**Product**
An unattended robotic coffee kiosk: a cabinet in which a six-axis robot arm makes drinks in view of two customers.

**Who needs it, and why**
Operators of malls, stations and offices want fresh drinks sold without staff. The moving arm draws the customers. A visiting operator only refills, empties and cleans.

**Use**
- Coffee, milk drinks, ice and four syrups, served with a lid on.
- Two customers order and collect at the same time.
- Indoors, with no water pipe or drain: at least 60 L of fresh water on board.

**Targets**
- 120 kiosks a year.
- At most 1,700 mm wide, 1,850 mm deep without the mains cord, and 2,500 mm high.
- At most 850 kg fully stocked, and rolled to its place.
- Arm: 580 mm reach and 2 kg at its flange. We build and service the arm ourselves.
- No cable of the arm is visible.
- The customer's controls end below 1,350 mm. The cup is collected between 550 and 950 mm above the floor.
- The surface that presents the cup carries 50 N in use and survives 150 N in a jam.

**Must fit**
- Paper cups: 360 ml, rim 90 mm, foot 60 mm, height 112 mm. Snap-on lids 93 mm across.
- Tool flange to ISO 9409-1-50-4-M6.
- 220 V, 50 Hz, 3.5 kW, from a 32 A IEC 60309 socket.

**Safety**
- No customer's hand can reach the moving arm. Crushing gaps follow ISO 13854.
- Nothing drops when the power fails.

**Shop and suppliers**
We are a usual maker of catering and vending machines. We have machining, welding, sheet, wood and plastics work, coating and electronics assembly, with outside foundries, moulders, forges, printers, glaziers and board makers.

## Design

**Where everything stands**

1. **The arm stands in the middle, and the stations form a ring round it.** Two links of 210 mm, 160 mm from wrist to flange and 120 mm from flange to cup reach 700 mm from the base axis. The elbow folds to 130°, so the wrist comes no closer to the shoulder than 2 × 210 × cos 65° = 177 mm. The lids lie at 677 mm, the cups at 610 and 661, the hand-over points at 494 and the coffee spout at 443. Moving the arm 210 mm back would leave the coffee spout 272 mm from its axis, which the elbow can't fold to.

2. **The coffee, ice and syrup units stand behind the chamber.** Beside it, even the 340 mm deep coffee machine would take the 1,513 mm width past 1,700.

3. **A lift lowers the cup to the customer.** The arm could pass it through the hatch. But with a level cup on the 656 mm sill, the wrist would have to be 485 mm below the shoulder, and the links give 420. The hand would also share the arm's space. So each station has a lift of 355 mm travel under the deck, with its touch screen above the hatch.

**Keeping hands and arm apart**

4. **Two barriers are never open together while the arm has power.** A 3 mm stainless gate covers the 116 mm hole in the deck, and its nose runs under a keeper so that it can't be lifted. Only then does the hatch's shutter open. The shutter plate stops 25 mm under the lintel, the finger gap of ISO 13854, and a soft safety edge fills the rest. A light grid watches the hatch before the shutter rises. Two contactors in series cut the arm's supply.

5. **The lift is sized for a jam.** Its 5 mm arm is weakest at the lead screw, where holes leave 41 of its 56 mm. With 150 N at 126 mm, stress is 18,900 / (41 × 5² / 6) = 111 MPa, and with the force on the platform's front edge, at 182 mm, about 160 MPa; 5052-H32 yields at about 193. The brake holds 2π × 0.4 / 0.008 = 314 N at the screw, before friction. A bridge 1.5 mm under the lowered platform takes a leaning hand.

**The arm**

6. **Strain wave reducers drive all six joints.** A planetary gear with 10 arcminutes of play would move the cup 2 mm at 700 mm, from one joint alone. Strain wave sets have almost no play and a hollow middle for the cable. Two module sizes suffice: large for J1 to J3, small for J4 to J6.

| Joint | Needed with 2 kg, gripper included | Rated / peak |
|---|---|---|
| J1 | acceleration only: 31 N·m on about 1.5 kg·m² gives 20 rad/s² | 31 / 70 N·m |
| J2 | about 31 N·m at the lids | 31 / 70 N·m |
| J3 | about 16 N·m | 31 / 70 N·m |
| J4, J5 | about 5.5 N·m | 7 / 11 N·m |
| J6 | little, as the cup is on its axis | 7 / 11 N·m |

   The large motor gives 0.5 N·m × 101 = 50 N·m before losses. Its brake holds 0.62 × 101 = 63 N·m, about twice the static load.

7. **The cable crosses the joints without twisting.** A lead turned 360° in J1's 71 mm tube would take about 5,100° per metre; torsion cable bears some 360. The roll joints J1, J4 and J6 get slip rings: four 2 A ways a pole carry 8 A against the controller's 6 A limit. The pitch joints J2, J3 and J5 get a flat band wound like a clock spring under the ear's cap.

8. **The gripper has two racks on one pinion.** The servo gives 0.45 N·m / 8 mm / 2 = 28 N a jaw. Four leaning pads follow the cup's taper.

**Lids, water and service**

9. **An anvil bears the lid press.** A separator drops a lid on the held cup. The arm sets the cup on an anvil, where a 150 N linear stepper seats the lid after 26 of its 30 mm. The anvil leads the press force into the deck, while the jaws only steady the cup.

10. **Water needs no plumbing.** Four 19 L bottles feed an open 5 L tank, whose fill hose ends in air so that nothing siphons back. Drains end 25 mm above the waste tub's rim.

11. **Most refills go in through side and rear doors.** Side doors serve cups, milk and waste; rear doors serve bottles, lids, grounds and electrics. Solenoid bolts hold the side doors until the arm has stopped.

**How it is made, at 120 a year**

- **Frame:** S235 tube, mostly 40 × 40 × 2 mm, sawn, drilled in jigs and welded. Uprights under the arm's pad lead its load to the floor frame instead of across 1,416 mm rails.
- **Skins:** DC01, 1.5 and 2 mm, laser cut. Our brake folds 1,250 mm, so tall skins stay flat and the frame stiffens them.
- **Wet parts:** 304 sheet for deck, bays and trays.
- **Links:** A356 sand castings, milled at their seats and faces. The quantity doesn't call for die-casting tools. The hollow ones have 4.5 mm walls.
- **Link covers:** PA12 printed from powder, 2.5 mm thick, with no tool.
- **Joint pieces:** 6061-T6 turned housings and 42CrMo4 shafts with ground seats, 360 a year of each size.
- **Lift masts and carriages:** 5 mm 5052 sheet, folded, with threads and fits drilled in jigs.
- **Cup funnels:** moulded ABS with draft; 240 a year is few for a mould.
- **Bought:** appliances, reducers, frameless motors, steppers, guides, separators, screens, glass, safety parts and casters.

**Order of assembly**

1. Weld and coat the frame; fit the casters.
2. Fit the lifts, deck, bays, gates and shutters.
3. Fit the niche with its lid feed, the display, lights and side housings.
4. Build each joint module on the bench, then join the links from the base outward. Thread the cable with bare contacts and latch them into their plugs afterwards.
5. Set the front pane, hang the front as one unit on its studs, bolt on the screen pods, fit the rear side skins.
6. Fit appliances, electrics, pumps and hoses.
7. Hang the side doors, then fit the roof, header and rear doors.

For service, six covers open the arm's links, and the switchgear's cover pulls straight out of the right rear doorway.

**Check against the brief**

| Target | Verdict |
|---|---|
| Width 1,700 mm | Met: 1,513 over the side hinges |
| Depth 1,850 mm | Met: about 1,655 from pods to stop button |
| Height 2,500 mm | Met: 2,229 |
| 850 kg stocked | To be weighed: estimated at 710 to 765 kg |
| Reach 580 mm | Met: 2 × 210 + 160 = 580 from shoulder axis to flange; the tool flange is 13 mm thick, as 12 would miss by 1 mm |
| 2 kg at the flange | To be tested: at full stretch J2 needs about 32 N·m against 31 rated and 70 peak, which costs the reducer some life but not its strength; at the stations it is just within its rating by estimate |
| Tool flange | Met: 63 mm face, 31.5 mm centring bore, four M6 and a 6 mm dowel on a 50 mm circle |
| No visible arm cable | Met: it runs inside the base, links and gripper |
| Controls below 1,350 mm | Met: 1,220 |
| Cup between 550 and 950 mm | Met: hatch from 656 to 860 |
| 50 N in use, 150 N in a jam | To be tested: at the platform's front edge the lift arm bears about 160 of 193 MPa, and the guide 27 of some 36 N·m |
| 60 L of water | Met: 76 L |
| Two customers at once | Open: each has a screen, hatch and lift, but they share one card reader and one code reader. The buyer must say whether they may pay in turn; if not, each station needs its own |
| Drinks, cups and lids | Coffee, milk, ice and four syrups are provided for. The separators' bores of 95 and 97 mm pass the 90 mm rim and the 93 mm lid. To be tested: the force that seats a lid without crushing the cup, to which the press must then be set |
| 3.5 kW | To be tested: appliances and display take 2,910 W, leaving 590 W for the electronics, whose supplies can give 1,080 W. If they draw more than 590 W, the ice maker must pause while the coffee machine heats. The socket suffices: 3,500 / 220 = 16 A of its 32 |
| Hands kept from the arm | To be tested, the front pane with the whole safety circuit: the laminated pane's class withstands 60 J, and the arm strikes with about 40 |
| Nothing drops | Missed for a held cup, the rest to be tested: arm, lifts and shutters have brakes, gates and lid press lock themselves, but the gripper has no brake and may let a held cup slip; a spring must close its jaws without power. Its place and force are still to be worked out: it must hold a full cup while the brakes stop the arm, yet let the servo's 28 N a jaw open them |
| 120 a year | Processes suit it; not costed |

**Weak spots**

- Stretched level, J2 needs about 32 N·m with 2 kg, above its rating though far below its peak. Gripper and full cup weigh about 1.1 kg in service. The rating stands for the reducer's life, which falls with the cube of the torque: always stretched, it would keep (31 / 32)³ = 91% of it. With some 30% lost in the reducer, the motor gives 50 × 0.7 = 35 N·m, so a test must show that it doesn't overheat in that pose.
- The arm can reach the front glass. Only software limits keep it away. So the front pane is laminated, 3 + 0.76 + 3 mm: tempered glass would crumble and leave the chamber open to a hand. One joint at 180°/s gives the stretched arm 1.5 × 3.14² / 2 = 7.4 J. With J2, J3 and J5 together its tip moves 2.1 times as fast, and J1 adds its own share: at most 2.1² × 7.4 + 7.4 = 40 J, before the rotors' few joules. Glass of class P1A to EN 356 withstands a 4.11 kg steel ball from 1.5 m, which is 60 J, three times. A test must show that the pane also stays closed in its frame when the arm strikes it.
- On an uneven floor the rigid frame may stand on two diagonal casters, at about 380 kg each, or 850 / 2 = 425 kg at the most that the brief allows. Casters of 300 kg would be overloaded, so these are rated for 500 kg each, on 75 mm wheels, as larger ones would raise the kiosk. It must still be rolled on flat floors and then levelled, so that all four share the load, about 190 kg each on average.
- Loaded through their side windows, at an assumed nesting pitch of 8 mm, the two tubes hold about 90 cups against 132 lids, so cups set the refill interval.

The model that follows doesn't have the jaw spring yet, which holds up its release.

design.py (build123d, millimetres) builds the pieces and their assembly, and ends with product, the parts list, where each made piece names the folder of its shop programs. Its other words: bodies: what moves as one, the first standing still; joins: how the copies of a body hold; joints: a tree, each at 0 in the pose drawn; stops: copies that meet at the end of a range; couples: gears, screws, belts and cables; cables: drawn only; order: each copy with the way it comes from, and how far; show: about six seconds of the product at work; bends: pressed aside as the other moves; carries: the load of its use; yearly: how many are made in a year; spec: the ratings, loads, sizes and flows of such a product; drives: what moves each axis; tools: tool points with their payload. Part 1 of 7:

FILE: design.py
"""Robotic coffee kiosk: a welded cabinet with two pickup stations, and a six-axis arm of 580 mm reach."""
import math
from bisect import bisect
from collections import namedtuple
from functools import cache
from itertools import accumulate
from types import SimpleNamespace

from build123d import *


# ---------------------------------------------------------------- sizes of the cabinet (front face at y = 0)
WIDTH, DEPTH, UNDERSIDE, ROOF, CHAMFER = 1500, 1400, 115, 1985, 50
SKIN, SHEET, BRACKET, STOUT = 2, 1.5, 3, 5  # sheet gauges
EDGE_BREAK, HOLE_RIM = 0.3, 110  # on cut edges that a hand meets; a shorter rim lies under a screw, lock or grommet
TUBE, TUBE_WALL = 40, 2  # frame tube
REVEAL, REVEAL_X = 8, 5.5  # room for the light outlines behind the surround; the closing strip's middle, outward of the studs
FRAME_FRONT, FRAME_REAR = 2 * SKIN + REVEAL, DEPTH - 2 * SKIN
POST_X = WIDTH / 2 - SKIN - TUBE / 2
INNER_X = POST_X - TUBE / 2
FRONT_Y, MID_Y, REAR_Y = FRAME_FRONT + TUBE / 2, 765, FRAME_REAR - TUBE / 2
SILL, DECK, NICHE_TOP, CEILING = UNDERSIDE + CHAMFER, 1014, 1252, 1866
FLOOR = SILL + TUBE
BASE_Z, APRON_ZS, DECK_Z, TOP_Z = SILL + TUBE / 2, (462, 562), DECK - TUBE / 2, ROOF - SKIN - TUBE / 2  # rail centres
FASCIA_Z, LINTEL_Z = NICHE_TOP + TUBE / 2, CEILING + SHEET + TUBE / 2
SHUTTER_RAIL_Y, PEDESTAL_YS, DECK_SEAM_Y, SERVICE_YS, DECK_END_Y = 155, (340, 540), 720, (900, 1150), 1330  # cross rails
RAIL_SCREWS, RAIL_BOLTS = (-600, -200, 200, 600), (-600, -300, 0, 300, 600)  # along a cross rail
FRONT_STUDS = (240, 430, 610, 940, 1080, 1820)  # heights of the surround's studs
CLEAT_SCREWS, RAIL_EARTH = [(0, y) for y in (-200, 0, 200)], -280  # from the middle of a side rail
NUT_ACCESS = 40  # for the socket that tightens an M22 nut in the mullion
MULLION_PORTS, MULLION_BORE = (930, 1550, 1905), 34  # the leads that rise in the mullion: in, out to the switches, out under the roof
RIVET_NUT, TAPPING_PILOT, STUD_FOOT_HOLE = 6, 3.3, 10  # holes for M4 rivet nuts, ST4.2 screws and the foot of an M6 stud
BAYS = {"front": (FRONT_Y + TUBE / 2, MID_Y - TUBE / 2), "rear": (MID_Y + TUBE / 2, REAR_Y - TUBE / 2)}
UPRIGHT_SCREWS, STUB_SCREWS, SCREW_PAIR = (380, 630, 935), (380, 535), 12  # heights and half spacing
STUB_TOP, POD_POST_END, PEDESTAL_X, MULLION = 600, 895, 80, 80
CASTER_X, CASTER_YS, CASTER_HOLES, CASTER_PAD = 625, (95, 1305), 70, 10
WHEEL_D, WHEEL_W, CASTER_TRAIL = 75, 34, 42

# Front
OUTLINE_W, OUTLINE, OUTLINE_R, OUTLINE_LAP = 1416, 18, 36, 8
UPPER_OPENING, LOWER_OPENING = (584, 1882), (153, 450)
CONSOLE_Y, CONSOLE_TOP, GLASS, LAMINATE = SKIN + REVEAL, 1017, 6, 6.8  # the front pane is laminated, so that it stays closed when it breaks
VIEW_W, VIEW_Z, VIEW_R = 1332, (1041, 1846), 90  # opening of the black glazing frame
GASKET_WALL, SETTING, BEAD, BEAD_WALL = 1.5, 3, 20, 2  # rubber beside and under a pane; the angle behind the front one
PANE_W, REBATE_Z, BEAD_Y = 2 * (INNER_X - SETTING), (DECK + SHEET, CEILING + SHEET), FRAME_FRONT + LAMINATE + 2 * GASKET_WALL
STATION_X = 400
HATCH, HATCH_R, HATCH_Z, HATCH_DEEP, RIM = 204, 16, 758, 38, 22
POCKET, POCKET_Z, POCKET_DEEP, POCKET_R, POCKET_RIM = (314, 76), 931, 90, 14, 20
RECESS, RECESS_Z, RECESS_DEEP = 126, 749, 18
FLAP_Y, FLAP_KNUCKLE, FLAP_SWING = FRAME_FRONT + RECESS_DEEP, 3.5, 100  # the recess's back opens inward, over the printer's lid
FLAP_LOCK_X, FLAP_LOCK_STUDS, FLAP_BOLT_Z, FLAP_BOLT_TRAVEL = 87, 60, RECESS_DEEP + SKIN + 4.1, 12
READER_D, READER_X, READER_Z, READER_BODY = 108, 163, 753, 90
READER_LENS, READER_LAMPS = 14, [(11 * k - 16.5, 26) for k in range(4)]
SLOT, SLOT_Z, PRINTER_STUDS = (96, 34), 638, 132
LIGHT_RIM = 4  # thickness of the lit rims
POD_W, POD_BACK = 292, -40
SCREEN_BODY = (254, 327)  # a 15 inch panel
POD = ((-44, 1220), (-60, 1220), (-228, 897), (-200, 878), (-44, 897))  # side view: y, z
POD_NECK, POD_NECK_Z, POD_BOLTS = (200, 100), 955, [(x, z) for x in (-80, 80) for z in (920, 960)]
POD_CABLE_Z, POD_SPACER, GROMMET, SMALL_GROMMET = 940, (8, 14), 32, 10
HEADER_Z, HEADER_DEEP, HEADER_R, EMBLEM_R, EMBLEM_TOP, EMBLEM_SLOPE = (1993, 2165), 60, 40, 128, 2229, 45
HEADER_W = 1486
HEADER_FACE, HEADER_CABLE, HEADER_PORT = 5, (300, 80), (300, 2008)
HEADER_JOINT = 2.5  # soft, round the acrylic face, which grows 0.9 at each end when it is warm

# Sides, chamber and rear
SIDE_FRONT, SIDE_SEAM = 36, 742
WINDOW_Y, WINDOW_Z, LINER_WINDOW_Y = (85, 707), (1022, 1863), (75, 725)  # the window ends at the door's stiles
SIDE_PANE_Y, SIDE_PANE_Z = (WINDOW_Y[0] - 8, WINDOW_Y[1] + 8), (WINDOW_Z[0] - 12, WINDOW_Z[1] + 12)
CLIP_ZS, LOCK_RAIL_Z, BOLT_Y, SLIM_RAIL = (1120, 1440, 1760), 850, -22, 15  # the deck's side rail is slim, so that the door's stiles pass it
BACK_WALL = MID_Y - TUBE / 2
DISPLAY, DISPLAY_Z, VESA = (1110, 490), 1581, (400, 200)
LAMP, LAMP_X, LAMP_Y, LAMP_BAR, LAMP_STUDS = (400, 410), 225, 405, -50, 460
HOUSING_X, HOUSING_Y, HOUSING_R, HOUSING_TOP = (480, 706), (45, 445), 80, 1323
ARCH_X, ARCH_Z, ARCH_R = 607, (1036, 1228), 90
MAGAZINE_X, MAGAZINE_PITCH, MAGAZINE_D, MAGAZINE_TOP, SOCKET = 600, 165, 140, 1775, 20
MAGAZINE_WALL, CUP_TUBE_ENDS = 3, (-SOCKET, MAGAZINE_TOP - HOUSING_TOP + SKIN)
COLLAR_H, COLLAR_PCD, RING_PCD, SEPARATOR_H, SEPARATOR_MOTOR = 45, 152, 106, 28, (50, 56)
COLLAR_RADII = (1.3, 3.8)  # at the bends of its wall: half a wall inside, one wall more outside
LOADING_W, LOADING_Z, LOADING_R = 94, (60, 424), 10  # the cup tube's window, toward the side door
LID_D, LID_CROWN, LID_X, LID_PCD = 93, (80, 10), -550, 112  # sip lids for 90 mm rims, dropped in the niche
CHUTE_W, CHUTE_H, CHUTE_SILL, CHUTE_SLOT = LID_D + 2, 520, 310, 60  # for 132 lids, loaded over the sill from the left rear door
LID_PORT, LID_BORE, LID_WINDOW = CHUTE_W + 1, CHUTE_W + 2, 102  # the way widens downward; the dispenser's back stands through the niche's wall
RAM_D, RAM_STROKE, RAM_STUD, RAM_SLEEVE, PRESS_MOTOR_H, PRESS_DRIVER_H = 10, 30, 8, 38, 34, 30  # the lid press's actuator, NEMA 17
PRESS_DROP, PRESS_BRACKET, PRESS_SCREWS = PRESS_MOTOR_H + PRESS_DRIVER_H + 2, (60, 70, 24), (36, 100)  # its bracket: length, inside width, flange
PRESS_HEAD_D, PRESS_WEB, PRESS_FACE, PRESS_HEAD_Z = 100, 9, 21, -RAM_SLEEVE - 2  # depths from the head's top, and that top from the motor's face
ANVIL_H, ANVIL_YS, ANVIL_SCREWS = 40, (-50, 30), ((54, -41), (54, 21))  # the screws pass either side of the rail under the deck
HOUSING_SCREWS = ((35, -175), (35, 175), (82, 0))  # the inner one passes outside the bay's wall
NICHE_Y, NICHE_SEAM, SPOUT_Y, SPOUT_XS, ICE_X = 885, 140, 835, (200, 275), 350
GROUNDS, DECK_GROMMETS = (160, 1060), ((-310, 945), (270, 945), (-310, 1290), (270, 1070))
DOOR_X, DOOR_Z, DOOR_TUBE, DOOR_FRAME = (24, 728), (170, 1978), 20, (56, 702, 215, 1933)
HINGE_X, HINGE_Y, HINGE_ZS, LOCK_X, LOCK_Z = 738, DEPTH + 5, (374, 1074, 1774), 98, 1150
DOOR_SWING, LOCK_GRIP = 120, REAR_Y - TUBE / 2 - DEPTH - 0.05
HINGE_LEAF, LEAF_FACE = (54, 40, 6), DEPTH - SHEET - HINGE_Y  # a rear door's leaf reaches through the skin and lies on the stile
SIDE_FRAME, SIDE_HINGE, SIDE_SWING = (55, 737, 215, SIDE_PANE_Z[1] + SETTING + DOOR_TUBE), (WIDTH / 2 + 2.5, SIDE_FRONT - 5), 189  # the side doors fold back to the surround
HINGE_PLAY = 3  # above and below a side door's knuckles, for the welding; shims at the middle hinge set the height
BOLT_Z, BOLT_SCREWS, BOLT_X, BOLT_TRAVEL, DOOR_EARTH = 900, [(0, -35), (0, 35)], -20, 13, {"side": 170, "rear": 640}
ROOF_HATCH, HATCH_SCREWS = (920, 500), [(x, LAMP_Y + y) for x in (-440, 0, 440) for y in (-260, 260)]  # over the lamps
STOP_Z, INLET_Z, DOOR_SWITCH_Z, SWITCH_SCREWS = 1400, 300, 1700, [(0, -11), (0, 11)]  # on the mullion
FANS, FAN_HOLES, FAN_H = [(x, 1100) for x in (-540, -180, 180, 540)], 105, 38  # 120 mm fans
ANTENNA, ANTENNA_STUD = (0, 1250), 15  # on the roof
PANEL_X, PANEL_Y, PANEL_Z, PANEL, PANEL_POST_XS = 490, SERVICE_YS[1] + TUBE / 2, 615, (420, 710), (400, 660)  # the electrical plate faces the right rear door
DIN_X, DIN_ZS, DIN_LENGTH, WIRE_TURN = -38, (865, 665, 505), 302, 24  # on the plate, seen from that door
BOX_DEEP, BOX_Z, BOX_FLANGE, BOX_EAVE, BOX_SCREW_ZS = 170, (PANEL_Z - PANEL[1] / 2, PANEL_Z + PANEL[1] / 2), 20, 16, (300, 615, 930)  # round the switchgear
LOOM_PORT, LOOM_PORT_AT, CORD_PORT, EARTH_PORT = (64, 92), (124, 916), (34, 890), (64, 431)  # in the box's ends: out from the plate, and height
BOX_VENTS = {-1: (350, 510, 770, 880), 1: (790,)}  # heights in the right and the left end
MAIN_X, MAIN_Z, MAIN_BOX, MAIN_SCREWS = -85, 850, (80, 160, 90), [(x, z) for x in (-28, 28) for z in (-90, 90)]  # the main switch in its own box, beside the mullion
IO_BOARD, IO_X, IO_Z, IO_POSTS = (260, 100), -35, 350, [(x, y) for x in (-100, -45, 48, 100) for y in (-31, 31)]  # the posts back the rows of plugs
IO_PLUGS = {"supply": [(-123, 15), (-123, -25), (32, 0), (62, 0), (86, -42)], "motor": [(-98 + 31 * k, -44) for k in range(6)], "sensor": [(12 * k - 102, 44) for k in range(18)],
            "output": [(123, 10 * k - 42) for k in range(8)], "usb": [(-75, 10)]}
SPOUT_THREAD, SPOUT_STUB, SPOUT_RELIEF, SYRUP_BORE = 13, 24, 13.8, 10.5
EARTH, PUMP_SCREWS, LEAK_AT = (-60, 425), 100, (180, 620)
PUMPS, MANIFOLDS = ((-45, 1040), (160, 780)), ((-110, 1240), (250, 800))  # before the tank, and after it
TANK_AT, TANK, TANK_STAND, TANK_COLLAR, OVERFLOW = (-35, 770), (180, 270, 60), (230, 180), 50, (55, 245)  # the tank's mouth stands above the water in the bottles
BUCKET, AIR_GAP, OUTFALL_Y, OUTFALL_XS, WASTE_EYE = (400, 300, 240), 25, 435, (-75, -45, -15, 15, 45, 75), (0, 485)
OUTFALL_Z = FLOOR + SHEET + BUCKET[2] + AIR_GAP + 8
LOOM_X, LOOM_Y, LOOM_Z, LOOM_PITCH, ATTIC_Y, ATTIC_Z, CABLE_BEND = 362, 372, 952, 8, 1325, 1925, 3.3  # bends in cable diameters
LOOM_COLUMNS, LOOM_DEEP, JUMPER_DEEP = 7, 118, 152  # in the box: lanes side by side, and depths from the plate
LOOM_MIDDLE = LOOM_X - LOOM_PITCH * (LOOM_COLUMNS - 1) / 2
HANGER_XS, HANGER_DROP = (-470, -130, 130), 92
DISPENSER_LEADS = [(i * (MAGAZINE_X + 60), sum(HOUSING_Y) / 2 + j * 58) for i in (-1, 1) for j in (-1, 1)]
PLUG_D, PLUG_Y = 64, DEPTH + 130  # IEC 60309, 32 A
CUP_RIM, CUP_FOOT, CUP_H = 90, 60, 112  # 360 ml
CUP_TAPER = (CUP_RIM - 6 - CUP_FOOT) / 2 / (CUP_H - 3)

# Cup lifts and shutters
LIFT = SimpleNamespace(name="Lift", travel=355, foot=585, back=PEDESTAL_YS[0] - TUBE / 2, screws=UPRIGHT_SCREWS[1:])
SHUTTER = SimpleNamespace(name="Shutter", travel=220, foot=330, back=SHUTTER_RAIL_Y - TUBE / 2, screws=STUB_SCREWS)
MAST_W, MAST_REACH, SCREW_Y, CARRIAGE_W, CARRIAGE_H, BLOCK_TOP, BLOCK_DROP = 70, 68, -44, 56, 66, -STOUT - 13, 33
STOUT_BEND, RAIL_END = 1.5 * STOUT, 8  # inside radius; the guide stops short of it
RAIL_PITCH, STEPPER_H, ARM_NECK, BRUSH_W = 125, 70, 36, 40  # the lift's arm is waisted where it passes the bay's slot
NEMA_HOLES, BLOCK_HOLES, NUT_HOLES, LEAD, SWITCH_X = 31, 20, 16, 8, 25  # NEMA 17, MGN12H, Tr8x8
LIFT_Y, PLATFORM_D, PLATFORM_SCREWS, PLATFORM_FLOOR = 150, 112, 36, 9.5
SHUTTER_Y, SHUTTER_W, SHUTTER_DROP, SHUTTER_FLOAT, EDGE_W = 58, HATCH + 52, 30, 8, HATCH + 28  # the carriage's nose stands through the leaf by the float
JAMB_X, JAMB_Y, JAMB = 140, FRAME_FRONT + 3 * TUBE / 4, TUBE / 2  # the posts beside a hatch
TRACK_X, TRACK_DEEP, TRACK_PLAY, TRACK_Z, TRACK_LENGTH, TRACK_SCREWS = (-19, 7), 12, (2, 0.5), 635, 390, (-175, 0, 175)  # the shutter's tracks, on those posts
GRID_X, GRID_Y, GRID_BEAMS, GRID_PITCH, GRID_SCREWS = HATCH / 2 + 3 - JAMB_X, 41, 17, 10, [(0, -60), (0, 60)]  # the light grid across a hatch's throat
SHUTTER_TOP, EDGE_H, SHUTTER_SWITCH = HATCH_Z + HATCH / 2 - 25, 35, (77, 825)  # the plate ends a finger's gap under the lintel, to ISO 13854
GATE_R, GATE_ARM, GATE_TAIL, GATE_ANGLE, GATE_SWING, GATE_GAP, GATE_SQUARE = 66, 155, 100, 25, 55, 3, 6  # shuts the lift's hole in the deck
GATE_SCREWS, KEEPER_D, KEEPER_H = [(x, y) for x in (-12, 28) for y in (-14, 14)], (16, 30), 9.5
KEEPER_X = GATE_ARM + GATE_R + KEEPER_D[0] / 2 + 1
BAY_W, BAY_Y, BAY_FLOOR, TRAY_Z, TRAY_H = 215, (66.5, 247), 631, 627, 16
TRAY_SCREW_Z, BAY_DRAIN, CUP_SENSOR, REST_Y, REST_GAP = 641, (70, 215), (LIFT_Y, 700), 112, 1.5
DRIP_TRAY, DRIP_GRID, DRIP_AT = (240, 90, 30), (230, 84), (275, 832)

# ---------------------------------------------------------------- sizes of the arm
ARM_Y = 440
POSE = (-22, -29, 85, 0, 54, 0)  # J1 to J6, from straight up
LIMITS = (360, 125, 130, 360, 120, 360)
BASE_H, SHOULDER, UPPER_ARM, ELBOW, WRIST_YOKE, WRIST, FLANGE = 95, 92, 210, 135, 75, 147, 13
FOREARM_OFFSET = -6
BASE_D, FOOT_D, FOOT_H, FOOT_PCD, PAD = 92, 124, 8, 110, 12
GAP = 1  # between two links
CAST_WALL, COVER_WALL, COVER_GRIP = 4.5, 2.5, 4
J2_SEAM, J3_SEAM, J5_SEAM = 8, 14, 25  # the ears' inner faces
SHOULDER_CAP, UPPER_COVER, UPPER_CAP, ELBOW_COVER, WRIST_CAP, WRIST_COVER = 18, -35, 31, -29, 34, -14  # planes on which the covers sit
CAP_START, ELBOW_COVER_END, WRIST_COVER_END = 9, 72, 72
UPPER_EAR_START, UPPER_EAR_PAD, BARREL_FLAT = 136, 25, 56
CABLE_PORT_X, CABLE_WAY, CHANNEL, EAR_BORE, EAR_SPOT_FACE = 14.5, 10, (9, 4), 22, 60
COVER_SCREWS = {"Shoulder cap": ((130, 0), (46, 35), (46, -35)), "Upper arm cover": ((-38, 0), (78, 32), (78, -32)),
                "Upper arm cap": ((246, 0), (150, 30), (150, -30)), "Elbow cover": ((-38, 0), (48, 29), (48, -29)),
                "Wrist cap": ((106, 0), (40, 28), (40, -28)), "Wrist cover": ((-31, 0), (45, 29), (45, -29))}
# On a steep flank a screw's well opens outward from this height over the cover's seat, so that its lip ends in a land
COVER_WELL, COVER_LIPS = 5.4, {"Upper arm cover": (10.5, 12.5, 12.5), "Elbow cover": (10.5, 7, 7), "Wrist cover": (8, 7, 7)}
PLUG_TIP = 37  # the shoulder's long plugs end in a land there, and silicone fills the rest

# Link bodies. X runs along the link and Z along its pitch axis, toward the ears.
# A row: x, half width, cover side, ear side, widest line, fullness toward the cover, fullness toward the ear.
SHOULDER_ROWS = ((-3, 46, -46, 46, 0, 2, 2), (5, 46, -46, 46, 0, 2, 2), (13, 43, -38, 46, 6, 2, 2), (20, 41, -19, 47, 15, 2, 2.3),
                 (31, 41, -3, 47, 20, 2.4, 2.6), (46, 42, 5, 47, 21, 3.5, 2.8), (70, 44, 4, 47, 21, 4, 3), (SHOULDER, 45, 4, 47, 21, 4, 3))
UPPER_ARM_ROWS = ((0, 45, -77, 13, -1, 3, 4), (30, 43, -78, 11, -13, 2.7, 3.4), (56, 39, -78, 5, -30, 2.2, 2.2), (80, 38, -76, 11, -30, 2.2, 2),
                  (97, 37, -63, 28, -14, 2, 2), (110, 37, -30, 41, 9, 2, 2.2), (122, 38, -2, 45, 21, 2.2, 2.5), (140, 37, 11, 46, 25, 3, 2.6),
                  (175, 39, 10, 46, 24, 4, 2.6), (UPPER_ARM, 43, 10, 46, 23, 4, 2.6))
ELBOW_ROWS = ((0, 45, -71, 19, 5, 3, 4), (28, 42, -68, 17, -3, 2.7, 3.6), (55, 35, -54, 12, -12, 2.3, 2.6), (70, 33, -43, 25, -8, 2, 2),
              (88, 34, -40, 28, -6, 2, 2), (112, 35.5, -41.5, 29.5, -6, 2, 2), (ELBOW + 2, 35.5, -41.5, 29.5, -6, 2, 2))
WRIST_YOKE_ROWS = ((-3, 35.5, -35.5, 35.5, 0, 2, 2), (6, 35.5, -35.5, 36, 0, 2, 2), (15, 33, -22, 41, 12, 2, 2), (22, 32, 1, 45, 29, 2, 2.2),
                   (29, 32, 19, 48, 34, 2, 2.4), (39, 34, 23, 50, 34, 3, 2.6), (57, 36, 22, 51, 33, 4, 2.6), (WRIST_YOKE, 37, 22, 51, 33, 4, 2.6))
WRIST_ROWS = ((0, 37, -49, 30, 16, 3.2, 4), (28, 36.5, -47, 28, 2, 2.6, 2.7), (55, 35.5, -39, 23, -3, 2.2, 2.2), (76, 35.5, -36, 33, 0, 2, 2),
              (96, 35.5, -35.5, 35.5, 0, 2, 2), (WRIST + 2, 35.5, -35.5, 35.5, 0, 2, 2))

# Joint modules. z = 0 is the output face, and depths run back from it.
LARGE = SimpleNamespace(name="Large", d=80, ring=62, bore=45, out_pcd=54, out_screw=4, grip=7, out_length=14, fix_pcd=73, fix_screw=3, fix_count=10,
                        long=30, short=20, race=8, brim=24, wave=14, flange=29, barrel=64, stator=52, rotor=31, end=50, plate_pcd=58,
                        winding=3, brake="Large brake", brake_d=48, disc=32, brake_pcd=42, ear=SHOULDER_CAP - J2_SEAM)  # size 17
SMALL = SimpleNamespace(name="Small", d=62, ring=47, bore=30, out_pcd=40, out_screw=3, grip=5, out_length=10, fix_pcd=56, fix_screw=2.5, fix_count=8,
                        long=20, short=14, race=7.5, brim=18, wave=11, flange=22, barrel=50, stator=38, rotor=23, end=38, plate_pcd=44,
                        winding=2.5, brake="Brake", brake_d=37, disc=25, brake_pcd=32, ear=WRIST_CAP - J5_SEAM)  # size 11
RATIO, PILOT, PILOT_DEEP, HUB_DEEP, DOWEL = 100, 25, 2.5, 3, 3
DOWEL_PROUD = 3.5  # out of the link, and 0.5 short of the floor of the reducer's hole
BEARING_BORE, BEARING_D, BEARING_W, SHAFT_END, SHAFT_BORE, ROTOR_BORE, CABLE_TUBE = 15, 24, 5, 14, 10.6, 17, 10
TUBE_JOURNAL, TUBE_BORE, TUBE_STOP, TUBE_BUSH, TUBE_BUSH_W = CABLE_TUBE - 0.05, 8.5, 1, 11, 6
GEAR_PILOT_H, GEAR_PILOT_PLAY = 1.2, 0.02  # centres the reducer on the motor
PLATE, BRAKE_H, SPACER = 5, 10, 16
WINDING_ROOM, STACK_LEDGE = 1.5, 1  # air between the end windings and the end plate; the shoulder under the laminations
POLE_PAIR, JOINT_POLE_PAIRS, MOTOR_POLE_PAIRS, TRACK_PITCH = 2.56, 32, 42, 3.6  # magnetic tracks for iC-MU heads
JOINT_RING_D, MOTOR_RING, RING_FACE = 29.4, (31.4, 37), SPACER - 1.4  # 0.5 under the heads
BOARD_D, BOARD_PCD, BOARD, NOTCH_PCD, NOTCH_D = 49, 44, 1.6, 47, 7  # the stator's leads pass the notch
BOARD_HOLE, KEY_LENGTH, KEY_WIDTHS, KEY_CORNER = 2.7, 6.4, (5.6, 7.2), 1  # the board's middle hole takes a reel's stem one way only
BUS_D, BUS_PLUGS, STATOR_PLUG, BRAKE_PLUG = 3, ((4, 14.2), (4, -14.2)), (-17, -1.5), (0, 21.2)
CONTACT_PITCH, POLE_CONTACTS, PHASE_CONTACTS = 2, 4, 2  # Molex Pico-Lock 2.0
PHASE_YS = [STATOR_PLUG[1] + k * PHASE_CONTACTS * CONTACT_PITCH for k in (-1, 0, 1)]
BRAID_END = (16.5, 3.5)  # from the axis and over the board: there the bus's cores fan out to their plugs
LEAD_WAY, LEAD_SLEEVE = (38, 1, 150), (6, 7)  # for the stator's leads: circle, count, angle; bore, outside
PRESS, SLIP = 0.03, 0.04  # on the diameter
JOURNAL, BEARING_SEAT, WAVE_WASHER = BEARING_BORE + 0.01, BEARING_D + 0.02, 0.5  # m5, G6, fitted height

# The bus crosses a roll joint in a slip ring behind the servo board. Heights are over the board
SLIP_RING_D, SLIP_RING_Z, SLIP_RING_COLLAR, SLIP_RING_OUTLET = 12.5, (6, 26), (18, 1), 13.5
SLIP_SHAFT_D, SLIP_SHAFT_Z, COUPLING_BORE, COUPLING_H = 5, (-8, 10), 4.5, 6
SHORT_SPACER, SLIP_PLATE_D, SLIP_PLATE_ARM, SLIP_PLATE_ARMS = 8, 20, 5.7, 2  # the arms pass a small module's bore

# It crosses a pitch joint as a flat band, wound like a clock spring between a reel and a case under the ear's cap. Heights are over the ear
PITCH_JOINTS = ("J2", "J3", "J5")
BAND, LOOP_TURNS, LOOP_EXIT, LOOP_ROOM = 1, 3, 110, (1.2, 10.5)  # the band's thickness; whole turns and degrees from reel to case with the joint straight
CASE_BORE, CASE_WALL, CASE_SPIGOT, CASE_PCD, CASE_LUG, CASE_GRIP, CASE_LUG_ANGLE, CASE_TAIL = 40, 1.5, 5, 51, 7, 6, 100, (14, 21)
REEL_D, REEL_FLANGE, REEL_LIFT, STEM_D, STEM_BORE = 20, (39, 1.2), 0.8, 7.8, 4.2
STEM_FORK, STEM_NOSE, STEM_BARB, PRINT_PLAY = (3.2, 14), 2.5, 0.6, 0.2
BAND_SLIT, CLAMP_D, CLAMP_H, CLAMP_SQUEEZE = 2, 4, 7, 0.5  # a silicone plug presses each end of the band against the wall of its slit
CLAMP_OFFSET = BAND + CLAMP_D / 2 - CLAMP_SQUEEZE
CASE_CLAMP, REEL_CLAMP_ANGLE = (CASE_BORE / 2 - CLAMP_OFFSET, 17.5), 235

# Tool flange to ISO 9409-1-50-4-M6, and the gripper
FLANGE_D, TOOL_PCD, TOOL_PILOT, TOOL_DOWEL = 68, 50, 31.5, 6
DOWEL_SLOT, DOWEL_SLOT_DEEP = (TOOL_DOWEL + 1, TOOL_DOWEL + SLIP), 8  # radial, in the arm's foot and the gripper: its dowel only clocks the piece
GRIPPER_D, GRIPPER_H, GRIPPER_WEB, GRIPPER_MOTOR_PCD = 66, 48, 34, 15
SERVO_X, SERVO_W, SERVO_H, SERVO_POCKET, CONVERTER, CONVERTER_X = (-26, 10), 15, 33, (57, 20, 6), (12, 15, 22), 19
MODULE, PINION_TEETH, RACK, RACK_X, RACK_GAPS, RACK_PAD = 0.8, 20, 8, (-26, 42), 15, (24, 5, 2.5)
PITCH_R, DRIVE_SQUARE = MODULE * PINION_TEETH / 2, 3
RACK_Y, RACK_Z = PITCH_R - MODULE + RACK / 2, GRIPPER_H - RACK - 0.1
FINGER_SCREWS, FINGER_X, FINGER_W, JAW_R, JAW_TRAVEL, CUP_REACH = (30, 38), 19, 20, 44.5, 12.5, 120
PAD_ANGLE, PAD_ARC, PAD_THICK = 33, 16, 4  # two pads on each finger make a V
RACK_STOP = -10  # the stop pin that runs in the cover's slot
GRIPPER_COVER_SCREWS = ((7, 27), (-7, 27), (7, -27), (-7, -27))

# Metric screws: pitch, clearance hole, cap head, counterbore, key
METRIC = {2: (0.4, 2.4, 3.8, 4.3, 1.5), 2.5: (0.45, 2.9, 4.5, 5, 2), 3: (0.5, 3.4, 5.5, 6, 2.5), 4: (0.7, 4.5, 7, 8, 3),
          6: (1, 6.6, 10, 11, 5), 8: (1.25, 9, 13, 15, 6)}


# ---------------------------------------------------------------- sketches and features that many pieces share

# Holes are drilled along the plane's -z. tap: the thread's depth; sunk: the depth of a counterbore for a cap screw.
Holes = namedtuple("Holes", "plane points d depth tap sunk head ream", defaults=(0, 0, 0, False))


def level(z, up=1):
    return Plane(origin=(0, 0, z), x_dir=(1, 0, 0), z_dir=(0, 0, up))


def ring(pcd, count, start=0):
    return [(pcd / 2 * math.cos(a), pcd / 2 * math.sin(a)) for a in (math.radians(start + 360 * k / count) for k in range(count))]


def corners(w, h, x=0, y=0):
    return [(x + i * w / 2, y + j * h / 2) for i in (-1, 1) for j in (-1, 1)]


def middle(pair):
    return (pair[0] + pair[1]) / 2


def span(pair):
    return pair[1] - pair[0]


def chamfered(profile):
    """The points of a profile whose corners may carry a chamfer as their third number."""
    out = []
    for before, here, after in zip(profile[-1:] + profile[:-1], profile, profile[1:] + profile[:1]):
        p = Vector(*here[:2])
        out += [tuple(p + (Vector(*q[:2]) - p).normalized() * here[2])[:2] for q in (before, after)] if len(here) > 2 else [here]
    return out


def turned(profile):
    """The half section of a round piece, from (radius, z) points."""
    return Face(Wire.make_polygon([(r, 0, z) for r, z in chamfered(profile)]))


def round_body(profile, at=Location()):
    return at * Solid.revolve(turned(profile), 360, Axis.Z)


def sleeve(bore, d, z0, z1):
    return turned([(bore / 2, z0), (d / 2, z0), (d / 2, z1), (bore / 2, z1)])


def block(x, y, z):
    return Solid.make_box(span(x), span(y), span(z), Plane(origin=(x[0], y[0], z[0])))


def drilled(*sets):
    """The room that drills, taps and counterbores take away."""
    out = []
    for h in sets:
        core = (h.d - METRIC[h.d][0]) / 2 if h.tap else h.d / 2
        mouth = [(h.head / 2, 0), (h.head / 2, -h.sunk), (h.d / 2, -h.sunk)] if h.sunk else [(h.d / 2, 0)]
        thread = [(h.d / 2, -h.tap), (core, -h.tap)] if h.tap else []
        tool = round_body([(0, 0), *mouth, *thread, (core, -h.depth), (0, -h.depth - 0.6 * core)])
        out += [h.plane.location * Pos(*p) * tool for p in h.points]
    return out


def fillet_path(points, closed):
    """Lines and tangent arcs through points whose third number is a corner radius."""
    at, runs = [Vector(*p[:2]) for p in points], []
    for k, p in enumerate(at):
        if len(points[k]) < 3:
            runs.append([p])
            continue
        a, b, r = (at[k - 1] - p).normalized(), (at[(k + 1) % len(at)] - p).normalized(), points[k][2]
        half = math.radians(a.get_angle(b)) / 2
        runs.append([p + a * (r / math.tan(half)), p + (a + b).normalized() * (r / math.sin(half) - r), p + b * (r / math.tan(half))])
    edges = [Edge.make_three_point_arc(*run) for run in runs if len(run) > 1]
    return edges + [Edge.make_line(a[-1], b[0]) for a, b in zip(runs, runs[1:] + runs[:closed]) if (a[-1] - b[0]).length > 1e-6]


def outline(points):
    face = Face(Wire(fillet_path(points, True)))
    return face if face.normal_at().Z > 0 else -face


def strip(path, t):
    """The section of a bent sheet that lies to the left of the path. A third number is a bend's inside radius, else one thickness."""
    at = [Vector(*p[:2]) for p in path]
    ways = [(b - a).normalized() for a, b in zip(at, at[1:])]
    near, far = [], []
    for p, given, a, b in zip(at, path, ways[:1] + ways, ways + ways[-1:]):
        q, turn = p + Vector(-(a + b).Y, (a + b).X) * (t / (1 + a.dot(b))), a.cross(b).Z
        r = given[2] if len(given) > 2 else t
        near.append((p.X, p.Y, r + t * (turn > 0))[:2 + (abs(turn) > 1e-9)])
        far.append((q.X, q.Y, r + t * (turn < 0))[:2 + (abs(turn) > 1e-9)])
    return outline(near + far[::-1])


def hoop(w, h, r, t):
    """A strip rolled round a rounded rectangle, with its seam at the top."""
    return strip([(0.1, h / 2), (w / 2, h / 2, r), (w / 2, -h / 2, r), (-w / 2, -h / 2, r), (-w / 2, h / 2, r), (-0.1, h / 2)], t)


def front(y):
    """A sketch plane seen from the front: x to the right, z up; it extrudes toward the customer."""
    return Plane.XZ.offset(-y)


def break_edges(sheet, across, size):
    """Chamfers a sheet's outline and openings on both faces, or a tube's two ends. Size 0 leaves the blank as the laser cuts it."""
    if size:
        back, *_, face = sheet.faces().sort_by(across)
        chamfer([edge for wire in back.wires() + face.wires() if wire.length > HOLE_RIM for edge in wire.edges()], size)


def turned_piece(profile, *holes):
    with BuildPart() as piece:
        revolve(turned(profile), Axis.Z)
        if holes:
            add(drilled(*holes), mode=Mode.SUBTRACT)
    return piece.part


def plain_ring(bore, d, z0, z1):
    with BuildPart() as piece:
        revolve(sleeve(bore, d, z0, z1), Axis.Z)
    return piece.part


# ---------------------------------------------------------------- standard parts

def make_cap_screw(d, length):
    head, key = METRIC[d][2], METRIC[d][4]
    with BuildPart() as screw:
        revolve(turned([(0, -length), (d / 2, -length, 0.12 * d), (d / 2, 0), (head / 2, 0), (head / 2, d, 0.1 * d), (0, d)]), Axis.Z)
        with BuildSketch(level(d)):
            RegularPolygon(key / 2, 6, major_radius=False)
        extrude(amount=-0.55 * d, mode=Mode.SUBTRACT)
    return screw.part


def make_button_screw(d, length):
    with BuildPart() as screw:
        revolve(turned([(0, -length), (d / 2, -length, 0.12 * d), (d / 2, 0), (0.95 * d, 0), (0.95 * d, 0.08 * d), (0.86 * d, 0.22 * d),
                        (0.39 * d, 0.55 * d), (0, 0.55 * d)]), Axis.Z)
        with BuildSketch(level(0.55 * d)):
            RegularPolygon(0.31 * d, 6, major_radius=False)
        extrude(amount=-0.33 * d, mode=Mode.SUBTRACT)
    return screw.part


def make_tapping_screw(d, length):
    with BuildPart() as screw:
        revolve(turned([(0, -length), (0.1 * d, -length), (d / 2, 0.8 * d - length), (d / 2, 0), (0.95 * d, 0), (0.95 * d, 0.48 * d),
                        (0.62 * d, 0.83 * d), (0, 0.83 * d)]), Axis.Z)
        with BuildSketch(level(0.83 * d)):
            Rectangle(d, d / 5)
            Rectangle(d / 5, d)
        extrude(amount=-0.45 * d, mode=Mode.SUBTRACT)
    return screw.part


def make_nut(d, flats, high):
    with BuildPart() as nut:
        with BuildSketch():
            RegularPolygon(flats / 2, 6, major_radius=False)
            Circle(d / 2, mode=Mode.SUBTRACT)
        extrude(amount=high)
    return nut.part


def make_pin(d, length):
    return turned_piece([(0, 0), (d / 2, 0, d / 10), (d / 2, length, d / 10), (0, length)])


def make_weld_stud(d, length):
    return turned_piece([(0, 0), (d / 2 + 0.75, 0), (d / 2 + 0.75, 0.8), (d / 2, 0.8), (d / 2, length, d / 10), (0, length)])


def make_clinch_nut(d, shank, body, high):
    return turned_piece([(d / 2, -0.9), (shank / 2, -0.9), (shank / 2, 0), (body / 2, 0), (body / 2, high), (d / 2, high)])


def make_rivet_nut():
    """Closed end, flush head; the fold that setting raises behind the wall is left out."""
    return turned_piece([(2.2, 0), (RIVET_NUT / 2, 0), (RIVET_NUT / 2, -13, 1), (0, -13), (0, -11.5), (2, -11.5), (2, -2.5), (2.2, -2.5)])


def make_flanged(d, flats, high, flange, length=0):
    """A serrated flange nut or, with a length, bolt."""
    with BuildPart() as fastener:
        with BuildSketch():
            RegularPolygon(flats / 2, 6, major_radius=False)
        extrude(amount=high)
        revolve(turned([(0, 0), (flange / 2, 0), (flange / 2, 1), (0, 1)]), Axis.Z)
        if length:
            revolve(turned([(0, -length), (d / 2, -length, 0.12 * d), (d / 2, 0), (0, 0)]), Axis.Z)
        else:
            Hole(d / 2)
    return fastener.part


def make_spacer(high, stud):
    with BuildPart() as spacer:
        with BuildSketch():
            RegularPolygon(2, 6, major_radius=False)
        extrude(amount=high)
        Cylinder(1.25, stud, align=(Align.CENTER, Align.CENTER, Align.MAX))
        with Locations((0, 0, high)):
            Hole(1.25, 6)
    return spacer.part


# ---------------------------------------------------------------- the arm's skin

def half_section(row, side):
    """One flank of a link's cross-section, from its cover side to its ear side."""
    x, half, z0, z1, mid, below, above = row
    fine = []
    for k in range(401):
        s, c = -math.cos(k * math.pi / 400), math.sin(k * math.pi / 400) * (k < 400)
        n, high = (below, mid - z0) if s < 0 else (above, z1 - mid)
        r = (abs(s) ** n + c ** n) ** (-1 / n)
        fine.append(complex(side * half * r * c, mid + high * r * s))
    run = [0, *accumulate(abs(b - a) for a, b in zip(fine, fine[1:]))]
    spots = [(bisect(run, s := run[-1] * k / 14) - 1, s) for k in range(1, 14)]
    points = [fine[0], *(fine[i] + (fine[i + 1] - fine[i]) * ((s - run[i]) / (run[i + 1] - run[i])) for i, s in spots), fine[-1]]
    ways = [Vector(0, way * side * run[-1] / 14, 0) for way in (1, -1)]
    return Edge.make_spline([Vector(x, p.real, p.imag) for p in points], ways, parameters=list(range(15)), scale=False)


def even(rows, count):
    """Rows at even steps, on curves that pass through the given ones and never overshoot them."""
    steps = [math.hypot(b[0] - a[0], max(abs(v - u) for u, v in zip(a[1:4], b[1:4]))) for a, b in zip(rows, rows[1:])]
    rates = [[(v - u) / h for u, v in zip(a, b)] for a, b, h in zip(rows, rows[1:], steps)]
    level = [1, 0, 0, 0, 0, 0, 0]
    slopes = [level, *([2 * p * q / (p + q) if p * q > 0 else 0 for p, q in zip(a, b)] for a, b in zip(rates, rates[1:])), level]
    out = []
    for i in range(count):
        s, k = i * sum(steps) / (count - 1), 0
        while k < len(steps) - 1 and s > steps[k]:
            s, k = s - steps[k], k + 1
        t, h = s / steps[k], steps[k]
        out.append([(1 + 2 * t) * (1 - t) ** 2 * a + t * (1 - t) ** 2 * h * p + t * t * (3 - 2 * t) * b + t * t * (t - 1) * h * q
                    for a, b, p, q in zip(rows[k], rows[k + 1], slopes[k], slopes[k + 1])])
    return out


def inset(row, fine, wall):
    """The row of the room that lies one wall inside the skin."""
    near = [(r, math.sqrt(wall ** 2 - (r[0] - row[0]) ** 2)) for r in fine if abs(r[0] - row[0]) < wall]
    return [row[0], min(r[1] - w for r, w in near), max(r[2] + w for r, w in near), min(r[3] - w for r, w in near), *row[4:]]


@cache
def skin(rows, wall=0):
    """A link's smooth body along X. An end whose section is not a plain circle closes as a barrel about its joint's axis."""
    laid = even(rows, 28)
    if wall:
        fine = even(rows, 600)
        laid = [inset(r, fine, wall) for r in laid]
    flanks = [[half_section(r, side) for side in (1, -1)] for r in laid]
    faces = [f for f in Solid.make_loft([Wire(pair) for pair in flanks]).faces() if f.geom_type != GeomType.PLANE]
    for end, way in ((0, 1), (-1, -1)):
        if rows[end][5:] == (2, 2):
            faces.append(Face(Wire(flanks[end])))
        else:
            faces.append(Face.revolve(flanks[end][0], 180, Axis((rows[end][0], 0, 0), (0, 0, way))))
    return Solid(Shell(faces)).fix()


# ---------------------------------------------------------------- joint modules

def fix_points(m):
    """The reducer's outer bolt circle: the screws that go on into the link, and the two that keep the module together."""
    points, half = ring(m.fix_pcd, m.fix_count), m.fix_count // 2
    return [p for k, p in enumerate(points) if k % half], points[::half]


def race_groove(m, play):
    r, z = m.ring / 2 + play, -(m.race + m.brim - 2) / 2
    return [(r, z + 1.5), (r + 1.5, z), (r, z - 1.5)]


def make_circular_spline(m):
    """The rigid ring, which is the crossed roller bearing's inner race and the joint's output."""
    back = 2.5 - m.brim
    return turned_piece([(m.bore / 2 + 1, 0, 0.3), (m.ring / 2, 0, 0.5), *race_groove(m, 0), (m.ring / 2, back), (m.bore / 2, back),
                         (m.bore / 2, -HUB_DEEP), (m.bore / 2 + 1, -HUB_DEEP)],
                        Holes(level(0), ring(m.out_pcd, 6), m.out_screw, 11, tap=9), Holes(level(0), [(0, m.out_pcd / 2)], DOWEL, 4))

def make_roller_race(m):
    r = m.ring / 2 + 0.04
    return turned_piece([(r, -m.race), *race_groove(m, 0.04), (r, 2 - m.brim), (m.d / 2 - 0.1, 2 - m.brim), (m.d / 2 - 0.1, -m.race, 0.3)],
                        Holes(level(0), ring(m.fix_pcd, m.fix_count), METRIC[m.fix_screw][1], m.brim))


def make_flexspline(m):
    r = m.bore / 2 - 0.04
    return turned_piece([(r, -4), (r, 2 - m.brim), (m.d / 2 - 0.1, 2 - m.brim), (m.d / 2 - 0.1, -m.brim), (m.ring / 2, -m.brim), (m.ring / 2, 1.5 - m.brim),
                         (r - 0.5, 1.5 - m.brim), (r - 0.5, -4)], Holes(level(0), ring(m.fix_pcd, m.fix_count), METRIC[m.fix_screw][1], m.brim + 1))


def make_wave_generator(m):
    r = m.bore / 2 - 0.58
    return turned_piece([(SHAFT_END / 2, -5), (r - 4, -5), (r - 4, -6), (r - 1, -6), (r - 1, -5), (r, -5), (r, -m.wave, 0.3), (SHAFT_END / 2, -m.wave)])


def motor_housing(m):
    lip, pilot, step = BEARING_D / 2 - 1.5, (m.ring - GEAR_PILOT_PLAY) / 2, GEAR_PILOT_H - m.brim
    rim, stack = -m.end - WINDING_ROOM, -m.brim - 4 - m.winding
    profile = [(lip, 6 - m.brim), (14, 6 - m.brim, 0.5), (14, step), (pilot, step, 0.3), (pilot, -m.brim), (m.d / 2 - 0.5, -m.brim, 0.3), (m.d / 2 - 0.5, -m.flange, 0.5),
               ((m.barrel - SLIP) / 2, -m.flange), ((m.barrel - SLIP) / 2, rim, 0.5), (m.stator / 2, rim, 0.5), (m.stator / 2, stack),
               (m.stator / 2 - STACK_LEDGE, stack), (m.stator / 2 - STACK_LEDGE, -m.brim - 2), (BEARING_SEAT / 2, -m.brim - 2, 0.5), (BEARING_SEAT / 2, 4 - m.brim), (lip, 4 - m.brim)]
    through, kept = fix_points(m)
    thick = m.flange - m.brim
    reliefs = [Holes(level(rim, -1), ring(BOARD_PCD, 3), METRIC[2.5][1], 3)] if BOARD_PCD > m.stator else []  # under the studs of the board's spacers
    return (profile, Holes(level(-m.brim), through, METRIC[m.fix_screw][1], thick + 1), Holes(level(-m.brim), kept, m.fix_screw, thick + 3, tap=thick + 1.5),
            Holes(level(rim, -1), ring(m.plate_pcd, 3, 60), 2.5, 9.5, tap=7.5), *reliefs)


def make_motor_housing(m):
    return turned_piece(*motor_housing(m))


def end_plate(m):
    lip, back, seat = BEARING_D / 2 - 1.5, -m.end - PLATE, 1.5 - m.end - BEARING_W - WAVE_WASHER
    rim = -m.end - WINDING_ROOM  # the flange on the housing's rim is its only seat
    profile = [(BEARING_SEAT / 2, rim + 2, 0.3), ((m.stator - SLIP) / 2, rim + 2, 0.4), ((m.stator - SLIP) / 2, rim), (m.barrel / 2 - 0.2, rim),
               (m.barrel / 2 - 0.2, back, 0.4), (lip, back), (lip, seat), (BEARING_SEAT / 2, seat)]
    rear = level(back, -1)
    return (profile, Holes(rear, ring(m.plate_pcd, 3, 60), METRIC[2.5][1], 8), Holes(rear, ring(BOARD_PCD, 3), 2.5, 10, tap=8.5),
            Holes(rear, ring(m.brake_pcd, 2, 90), 2, 10, tap=8.5), Holes(rear, ring(*LEAD_WAY), LEAD_SLEEVE[1] + 0.1, 9))


def make_end_plate(m):
    return turned_piece(*end_plate(m))


def motor_shaft(m):
    seat, journal, rotor, tail = (SHAFT_END + PRESS) / 2, JOURNAL / 2, (ROTOR_BORE - SLIP) / 2, (SHAFT_END - 0.5 - SLIP) / 2
    return ([(SHAFT_BORE / 2, -4.5), (seat, -4.5, 0.4), (seat, -m.wave), (journal, -m.wave), (journal, -m.brim - 1), (rotor, -m.brim - 1), (rotor, -m.brim - 2),
             (10, -m.brim - 2), (10, -m.brim - 4), (rotor, -m.brim - 4), (rotor, 1.5 - m.end, 0.3), (journal, 1.5 - m.end), (journal, -m.end - 6),
             (seat, -m.end - 6), (seat, -m.end - 15.5), (tail, -m.end - 15.5), (tail, -m.end - 17, 0.3), (TUBE_BUSH / 2, -m.end - 17, 0.3),
             (TUBE_BUSH / 2, TUBE_BUSH_W - m.end - 16.5), (SHAFT_BORE / 2, TUBE_BUSH_W - m.end - 16.3)],)


def make_motor_shaft(m):
    return turned_piece(*motor_shaft(m))


def output_hub(m):
    """Closes the reducer, centres the next link and seats the cable tube against a shoulder."""
    r, seat, way = m.bore / 2 + 1 - SLIP / 2, CABLE_TUBE / 2, TUBE_BORE / 2
    return ([(way, 2, 0.4), ((PILOT - SLIP) / 2, 2, 0.4), ((PILOT - SLIP) / 2, -0.3), (r, -0.3), (r, -HUB_DEEP, 0.4), (seat, -HUB_DEEP, 0.3), (seat, TUBE_STOP), (way, TUBE_STOP)],)


def make_output_hub(m):
    return turned_piece(*output_hub(m))


def cable_tube_ends(m):
    return -m.end - PLATE - RING_FACE, TUBE_STOP


def make_cable_tube(m):
    return plain_ring(TUBE_BORE, TUBE_JOURNAL, *cable_tube_ends(m))


def make_stator(m):
    """Only the laminations touch the housing; the end windings stand free."""
    bore, r, fore, aft = m.rotor / 2 + 0.5, (m.stator - SLIP) / 2, -m.brim - 4, 2 - m.end
    with BuildPart() as stator:
        revolve(turned([(bore, fore - m.winding), (r, fore - m.winding, 0.3), (r, aft + m.winding, 0.3), (bore, aft + m.winding)]), Axis.Z)
        revolve(sleeve(m.rotor + 3, m.stator - 4, aft, fore), Axis.Z)
        with BuildSketch(level(-m.brim)):
            with PolarLocations(m.rotor / 2 + 1, 12):
                Rectangle(4, 1.5)
        extrude(amount=-m.end, mode=Mode.SUBTRACT)
    return stator.part


def make_rotor(m):
    return turned_piece([(ROTOR_BORE / 2, -m.brim - 4, 0.4), (m.rotor / 2, -m.brim - 4), (m.rotor / 2, 3 - m.end), (ROTOR_BORE / 2, 3 - m.end)])


def make_lip_seal(m):
    r = m.ring / 2
    return turned_piece([(m.d / 2, -1.2), (m.d / 2, -4.5), (m.d / 2 - 1.5, -4.5), (m.d / 2 - 1.5, -2.4), (r + 2, -2.4), (r + 1, -4), (r, -4), (r, -3), (r + 1, -1.2)])


def ball_track(r):
    return [(r, BEARING_W / 2 - 1), (r + 1, BEARING_W / 2), (r, BEARING_W / 2 + 1)]


def make_bearing_inner():
    return turned_piece([(BEARING_BORE / 2, 0, 0.3), (8.95, 0), *ball_track(8.95), (8.95, BEARING_W), (BEARING_BORE / 2, BEARING_W, 0.3)])


def make_bearing_outer():
    return turned_piece([(9, 0), (BEARING_D / 2, 0, 0.3), (BEARING_D / 2, BEARING_W, 0.3), (9, BEARING_W), *ball_track(9)[::-1]])


def make_brake_coil(m):
    """z = 0 lies on the end plate, here and for the disc and the encoder rings."""
    r, room = m.brake_d / 2, m.disc / 2 + 0.5
    with BuildPart() as coil:
        revolve(turned([(room, 0), (r, 0), (r, BRAKE_H), (7.5, BRAKE_H), (7.5, 4.5), (room, 4.5)]), Axis.Z)
        add(drilled(Holes(level(BRAKE_H), ring(m.brake_pcd, 2, 90), METRIC[2][1], BRAKE_H + 1, sunk=2, head=METRIC[2][3])), mode=Mode.SUBTRACT)
        if m.brake_d > BOARD_PCD:  # the spacers and the stator's leads pass through its rim
            with BuildSketch():
                circles(ring(NOTCH_PCD, 3) + ring(NOTCH_PCD, *LEAD_WAY[1:]), 10)
            extrude(amount=BRAKE_H, mode=Mode.SUBTRACT)
    return coil.part


def make_brake_disc(m):
    return turned_piece([(SHAFT_END / 2, 1, 0.2), (m.disc / 2, 1), (m.disc / 2, 4.4), (SHAFT_END / 2, 4.4)])


def make_motor_encoder_ring():
    """One fine multipole track. Such a field falls to a thousandth within 2.8 mm, so neither ring reaches the other's head."""
    r, (inner, outer) = (SHAFT_END - 0.5) / 2, (d / 2 for d in MOTOR_RING)
    return turned_piece([(r, 10.5, 0.15), (outer, 10.5), (outer, RING_FACE), (inner, RING_FACE), (inner, 12), (r, 12)])


def make_joint_encoder_ring():
    """A master and a nonius track give the absolute angle. The lip stops on the cable tube's end, which sets the air gap."""
    r, seat, way = JOINT_RING_D / 2, CABLE_TUBE / 2, TUBE_BORE / 2
    return turned_piece([(seat, 12.5, 0.2), (r, 12.5), (r, RING_FACE), (6.5, RING_FACE), (6.5, RING_FACE + 0.8), (way, RING_FACE + 0.8, 0.3), (way, RING_FACE), (seat, RING_FACE)])


def stem_key(play=0):
    x, narrow, wide, r = ((size - play) / 2 for size in (KEY_LENGTH, *KEY_WIDTHS, 2 * KEY_CORNER))
    return outline([(-x, -narrow, r), (x, -wide, r), (x, wide, r), (-x, narrow, r)])


def make_servo_board():
    with BuildPart() as board:
        with BuildSketch():
            Circle(BOARD_D / 2)
            add(stem_key(), mode=Mode.SUBTRACT)
            punch(ring(BOARD_PCD, 3), BOARD_HOLE)
            punch(ring(NOTCH_PCD, *LEAD_WAY[1:]), NOTCH_D)
        extrude(amount=BOARD)
    return board.part


# ---------------------------------------------------------------- slip rings and service loops

SLIP_PLATE_POSTS, CASE_SCREWS = ring(BOARD_PCD, 3)[:SLIP_PLATE_ARMS], ring(CASE_PCD, 2, CASE_LUG_ANGLE)
REEL_CLAMP = Vector(REEL_D / 4, 0) + Vector(REEL_D / 4 + CLAMP_OFFSET, 0).rotate(Axis.Z, REEL_CLAMP_ANGLE)


def make_slip_ring_body():
    (nose, back), r, bore, seat = SLIP_RING_Z, SLIP_RING_D / 2, (SLIP_SHAFT_D + 0.06) / 2, SHORT_SPACER + SHEET
    collar, top = SLIP_RING_COLLAR[0] / 2, seat + SLIP_RING_COLLAR[1]
    return turned_piece([(bore, nose), (r, nose, 0.5), (r, seat), (collar, seat), (collar, top), (r, top), (r, back, 0.5), (0, back),
                         (0, SLIP_SHAFT_Z[1]), (bore, SLIP_SHAFT_Z[1])])


def make_slip_ring_shaft():
    (tip, root), r, bore = SLIP_SHAFT_Z, SLIP_SHAFT_D / 2, BUS_D / 2 + 0.2
    return turned_piece([(bore, tip), (r, tip, 0.5), (r, root), (bore, root)])


def make_slip_ring_coupling():
    """Bonded into the cable tube's end, it grips the slip ring's shaft and gives to what runs out."""
    return plain_ring(COUPLING_BORE, TUBE_BORE - SLIP, RING_FACE - COUPLING_H, RING_FACE)


def make_slip_ring_plate():
    with BuildPart() as plate:
        with BuildSketch():
            Circle(SLIP_PLATE_D / 2)
            for x, y in SLIP_PLATE_POSTS:
                SlotCenterPoint((x / 2, y / 2), (x, y), SLIP_PLATE_ARM)
            punch([(0, 0)], SLIP_RING_D + 0.3)
            punch(SLIP_PLATE_POSTS, BOARD_HOLE)
        extrude(amount=SHEET)
    return plate.part


def make_loop_case():
    """Screwed to the ear. The band leaves along +Y, through a slit in the tail."""
    (floor, top), r, spigot, (tail_x, tail_y) = LOOP_ROOM, CASE_BORE / 2, EAR_BORE / 2 - PRINT_PLAY, CASE_TAIL
    with BuildPart() as case:
        revolve(turned([(0, 0), (spigot - CASE_WALL, 0), (spigot - CASE_WALL, -CASE_SPIGOT), (spigot, -CASE_SPIGOT, 0.5), (spigot, 0),
                        (r + CASE_WALL, 0), (r + CASE_WALL, top), (0, top)]), Axis.Z)
        extrude(outline([(tail_x, 0), (r + CASE_WALL, 0), (r + 2 * CASE_WALL, CASE_CLAMP[1]), (r + 0.5, tail_y), (tail_x, tail_y, 2)]), amount=top)
        with BuildSketch():
            SlotCenterToCenter(CASE_PCD, CASE_LUG, rotation=CASE_LUG_ANGLE)
            punch(CASE_SCREWS, METRIC[2.5][1])
        extrude(amount=CASE_GRIP)
        with Locations((0, 0, top)):
            CounterBoreHole(STEM_D / 2 + 0.5, r, top - floor)
        with BuildSketch(level(floor)), Locations((r, 0)):
            Rectangle(BAND_SLIT, tail_y, align=(Align.MAX, Align.MIN))
            Rectangle(2 * BAND_SLIT, math.sqrt(r ** 2 - (r - 2 * BAND_SLIT) ** 2), align=(Align.MAX, Align.MIN))  # blunts the slit's inner lip
        extrude(amount=top, mode=Mode.SUBTRACT)
        with Locations((*CASE_CLAMP, top)):
            Hole((CLAMP_D - PRINT_PLAY) / 2, CLAMP_H)
    return case.part


def make_loop_reel(m):
    """Its stem reaches through the cable tube and snaps into the servo board, so that the lead inside turns with the board and never twists."""
    (floor, top), board, r = LOOP_ROOM, -m.ear - m.end - PLATE - SPACER, REEL_D / 2
    flange, face, catch = REEL_FLANGE[0] / 2, top + REEL_FLANGE[1], board - BOARD - PRINT_PLAY
    tip, neck, barb = catch - STEM_NOSE, (KEY_LENGTH - PRINT_PLAY) / 2, KEY_LENGTH / 2 + STEM_BARB
    with BuildPart() as reel:
        extrude(level(board, -1) * stem_key(PRINT_PLAY), amount=board - tip)
        revolve(turned([(0, tip), (STEM_D / 2, tip, 1), (STEM_D / 2, board), (0, board)]), Axis.Z, mode=Mode.INTERSECT)
        for s in (-1, 1):
            extrude(Plane.XZ * outline([(0, catch), (s * barb, catch), (s * barb, catch - 0.5), (s * neck, tip), (0, tip)]), amount=1, both=True)
        revolve(turned([(0, board), (STEM_D / 2, board), (STEM_D / 2, floor + REEL_LIFT), (r, floor + REEL_LIFT), (r, top), (flange, top), (flange, face), (0, face)]), Axis.Z)
        Hole(STEM_BORE / 2)
        with BuildSketch(level(tip)):
            Rectangle(STEM_FORK[0], 2 * STEM_D)
        extrude(amount=STEM_FORK[1], mode=Mode.SUBTRACT)
        with BuildSketch(level(floor)), Locations((r / 2, 0)):  # the slit leads from the bore onto the drum in a half circle
            Circle(r / 2 + BAND_SLIT)
            Rectangle(REEL_D, r, align=(Align.CENTER, Align.MAX), mode=Mode.INTERSECT)
            Rectangle(r / 2 + BAND_SLIT, r, align=(Align.MIN, Align.MAX))
            Circle(r / 2, mode=Mode.SUBTRACT)
        extrude(amount=face, mode=Mode.SUBTRACT)
        with Locations(REEL_CLAMP + (0, 0, face)):
            Hole((CLAMP_D - PRINT_PLAY) / 2, REEL_FLANGE[1] + CLAMP_H)
    return reel.part


# ---------------------------------------------------------------- links

FAR = 300  # beyond any link


def along_x(x, z=0):
    """Where a module sits whose output faces along the link."""
    return Plane(origin=(x, 0, z), x_dir=(0, 1, 0), z_dir=(1, 0, 0))


def flipped(plane):
    return Plane(origin=plane.origin, x_dir=plane.x_dir, z_dir=-plane.z_dir)


def seat(m, plane, deep, stock):
    """The stepped bore that takes a module; with stock, as it is cored."""
    mouth = [(m.d / 2 - stock, 8)] if stock else [(m.d / 2 + 0.4, 8), (m.d / 2 + 0.4, -GAP), (m.d / 2, -GAP - 0.4)]
    return round_body([(0, 8), *mouth, (m.d / 2 - stock, stock - m.flange), (m.barrel / 2 - stock, stock - m.flange),
                       (m.barrel / 2 - stock, -deep), (0, -deep)], plane.location)


def seat_holes(m, plane):
    deep = m.long + m.race - m.flange + 1
    return Holes(plane.offset(-m.flange), fix_points(m)[0], m.fix_screw, deep + 1.5, tap=deep)


def pilot_recess(plane):
    return round_body([(0, -1), (PILOT / 2 + 0.4, -1), (PILOT / 2 + 0.4, 0), (PILOT / 2, 0.4), (PILOT / 2, PILOT_DEEP), (0, PILOT_DEEP)], plane.location)


def output_holes(m, plane, thick):
    """What bolts a face to a module's output: six sunk screws and the dowel."""
    return (Holes(plane.offset(thick), ring(m.out_pcd, 6), METRIC[m.out_screw][1], thick + 1, sunk=thick - m.grip, head=METRIC[m.out_screw][3]),
            Holes(flipped(plane), [(0, -m.out_pcd / 2)], DOWEL, 5.5, ream=True))


def cover_holes(name, z, side):
    return Holes(level(z, side), COVER_SCREWS[name], 2.5, 6.5, tap=5)


def loop_holes(m, x, z):
    """In an ear's outer face, for a service loop's case: the bore for its spigot, and its two screws."""
    face = Plane(origin=(x, 0, z))
    return Holes(face, [(0, 0)], EAR_BORE, m.ear + 1), Holes(face.rotated((0, 0, LOOP_EXIT)), CASE_SCREWS, 2.5, 6.5, tap=5)


def bosses(*names):
    return [Solid.make_cylinder(5, 2 * FAR, Plane(origin=(x, y, -FAR))) for name in names for x, y in COVER_SCREWS[name]]
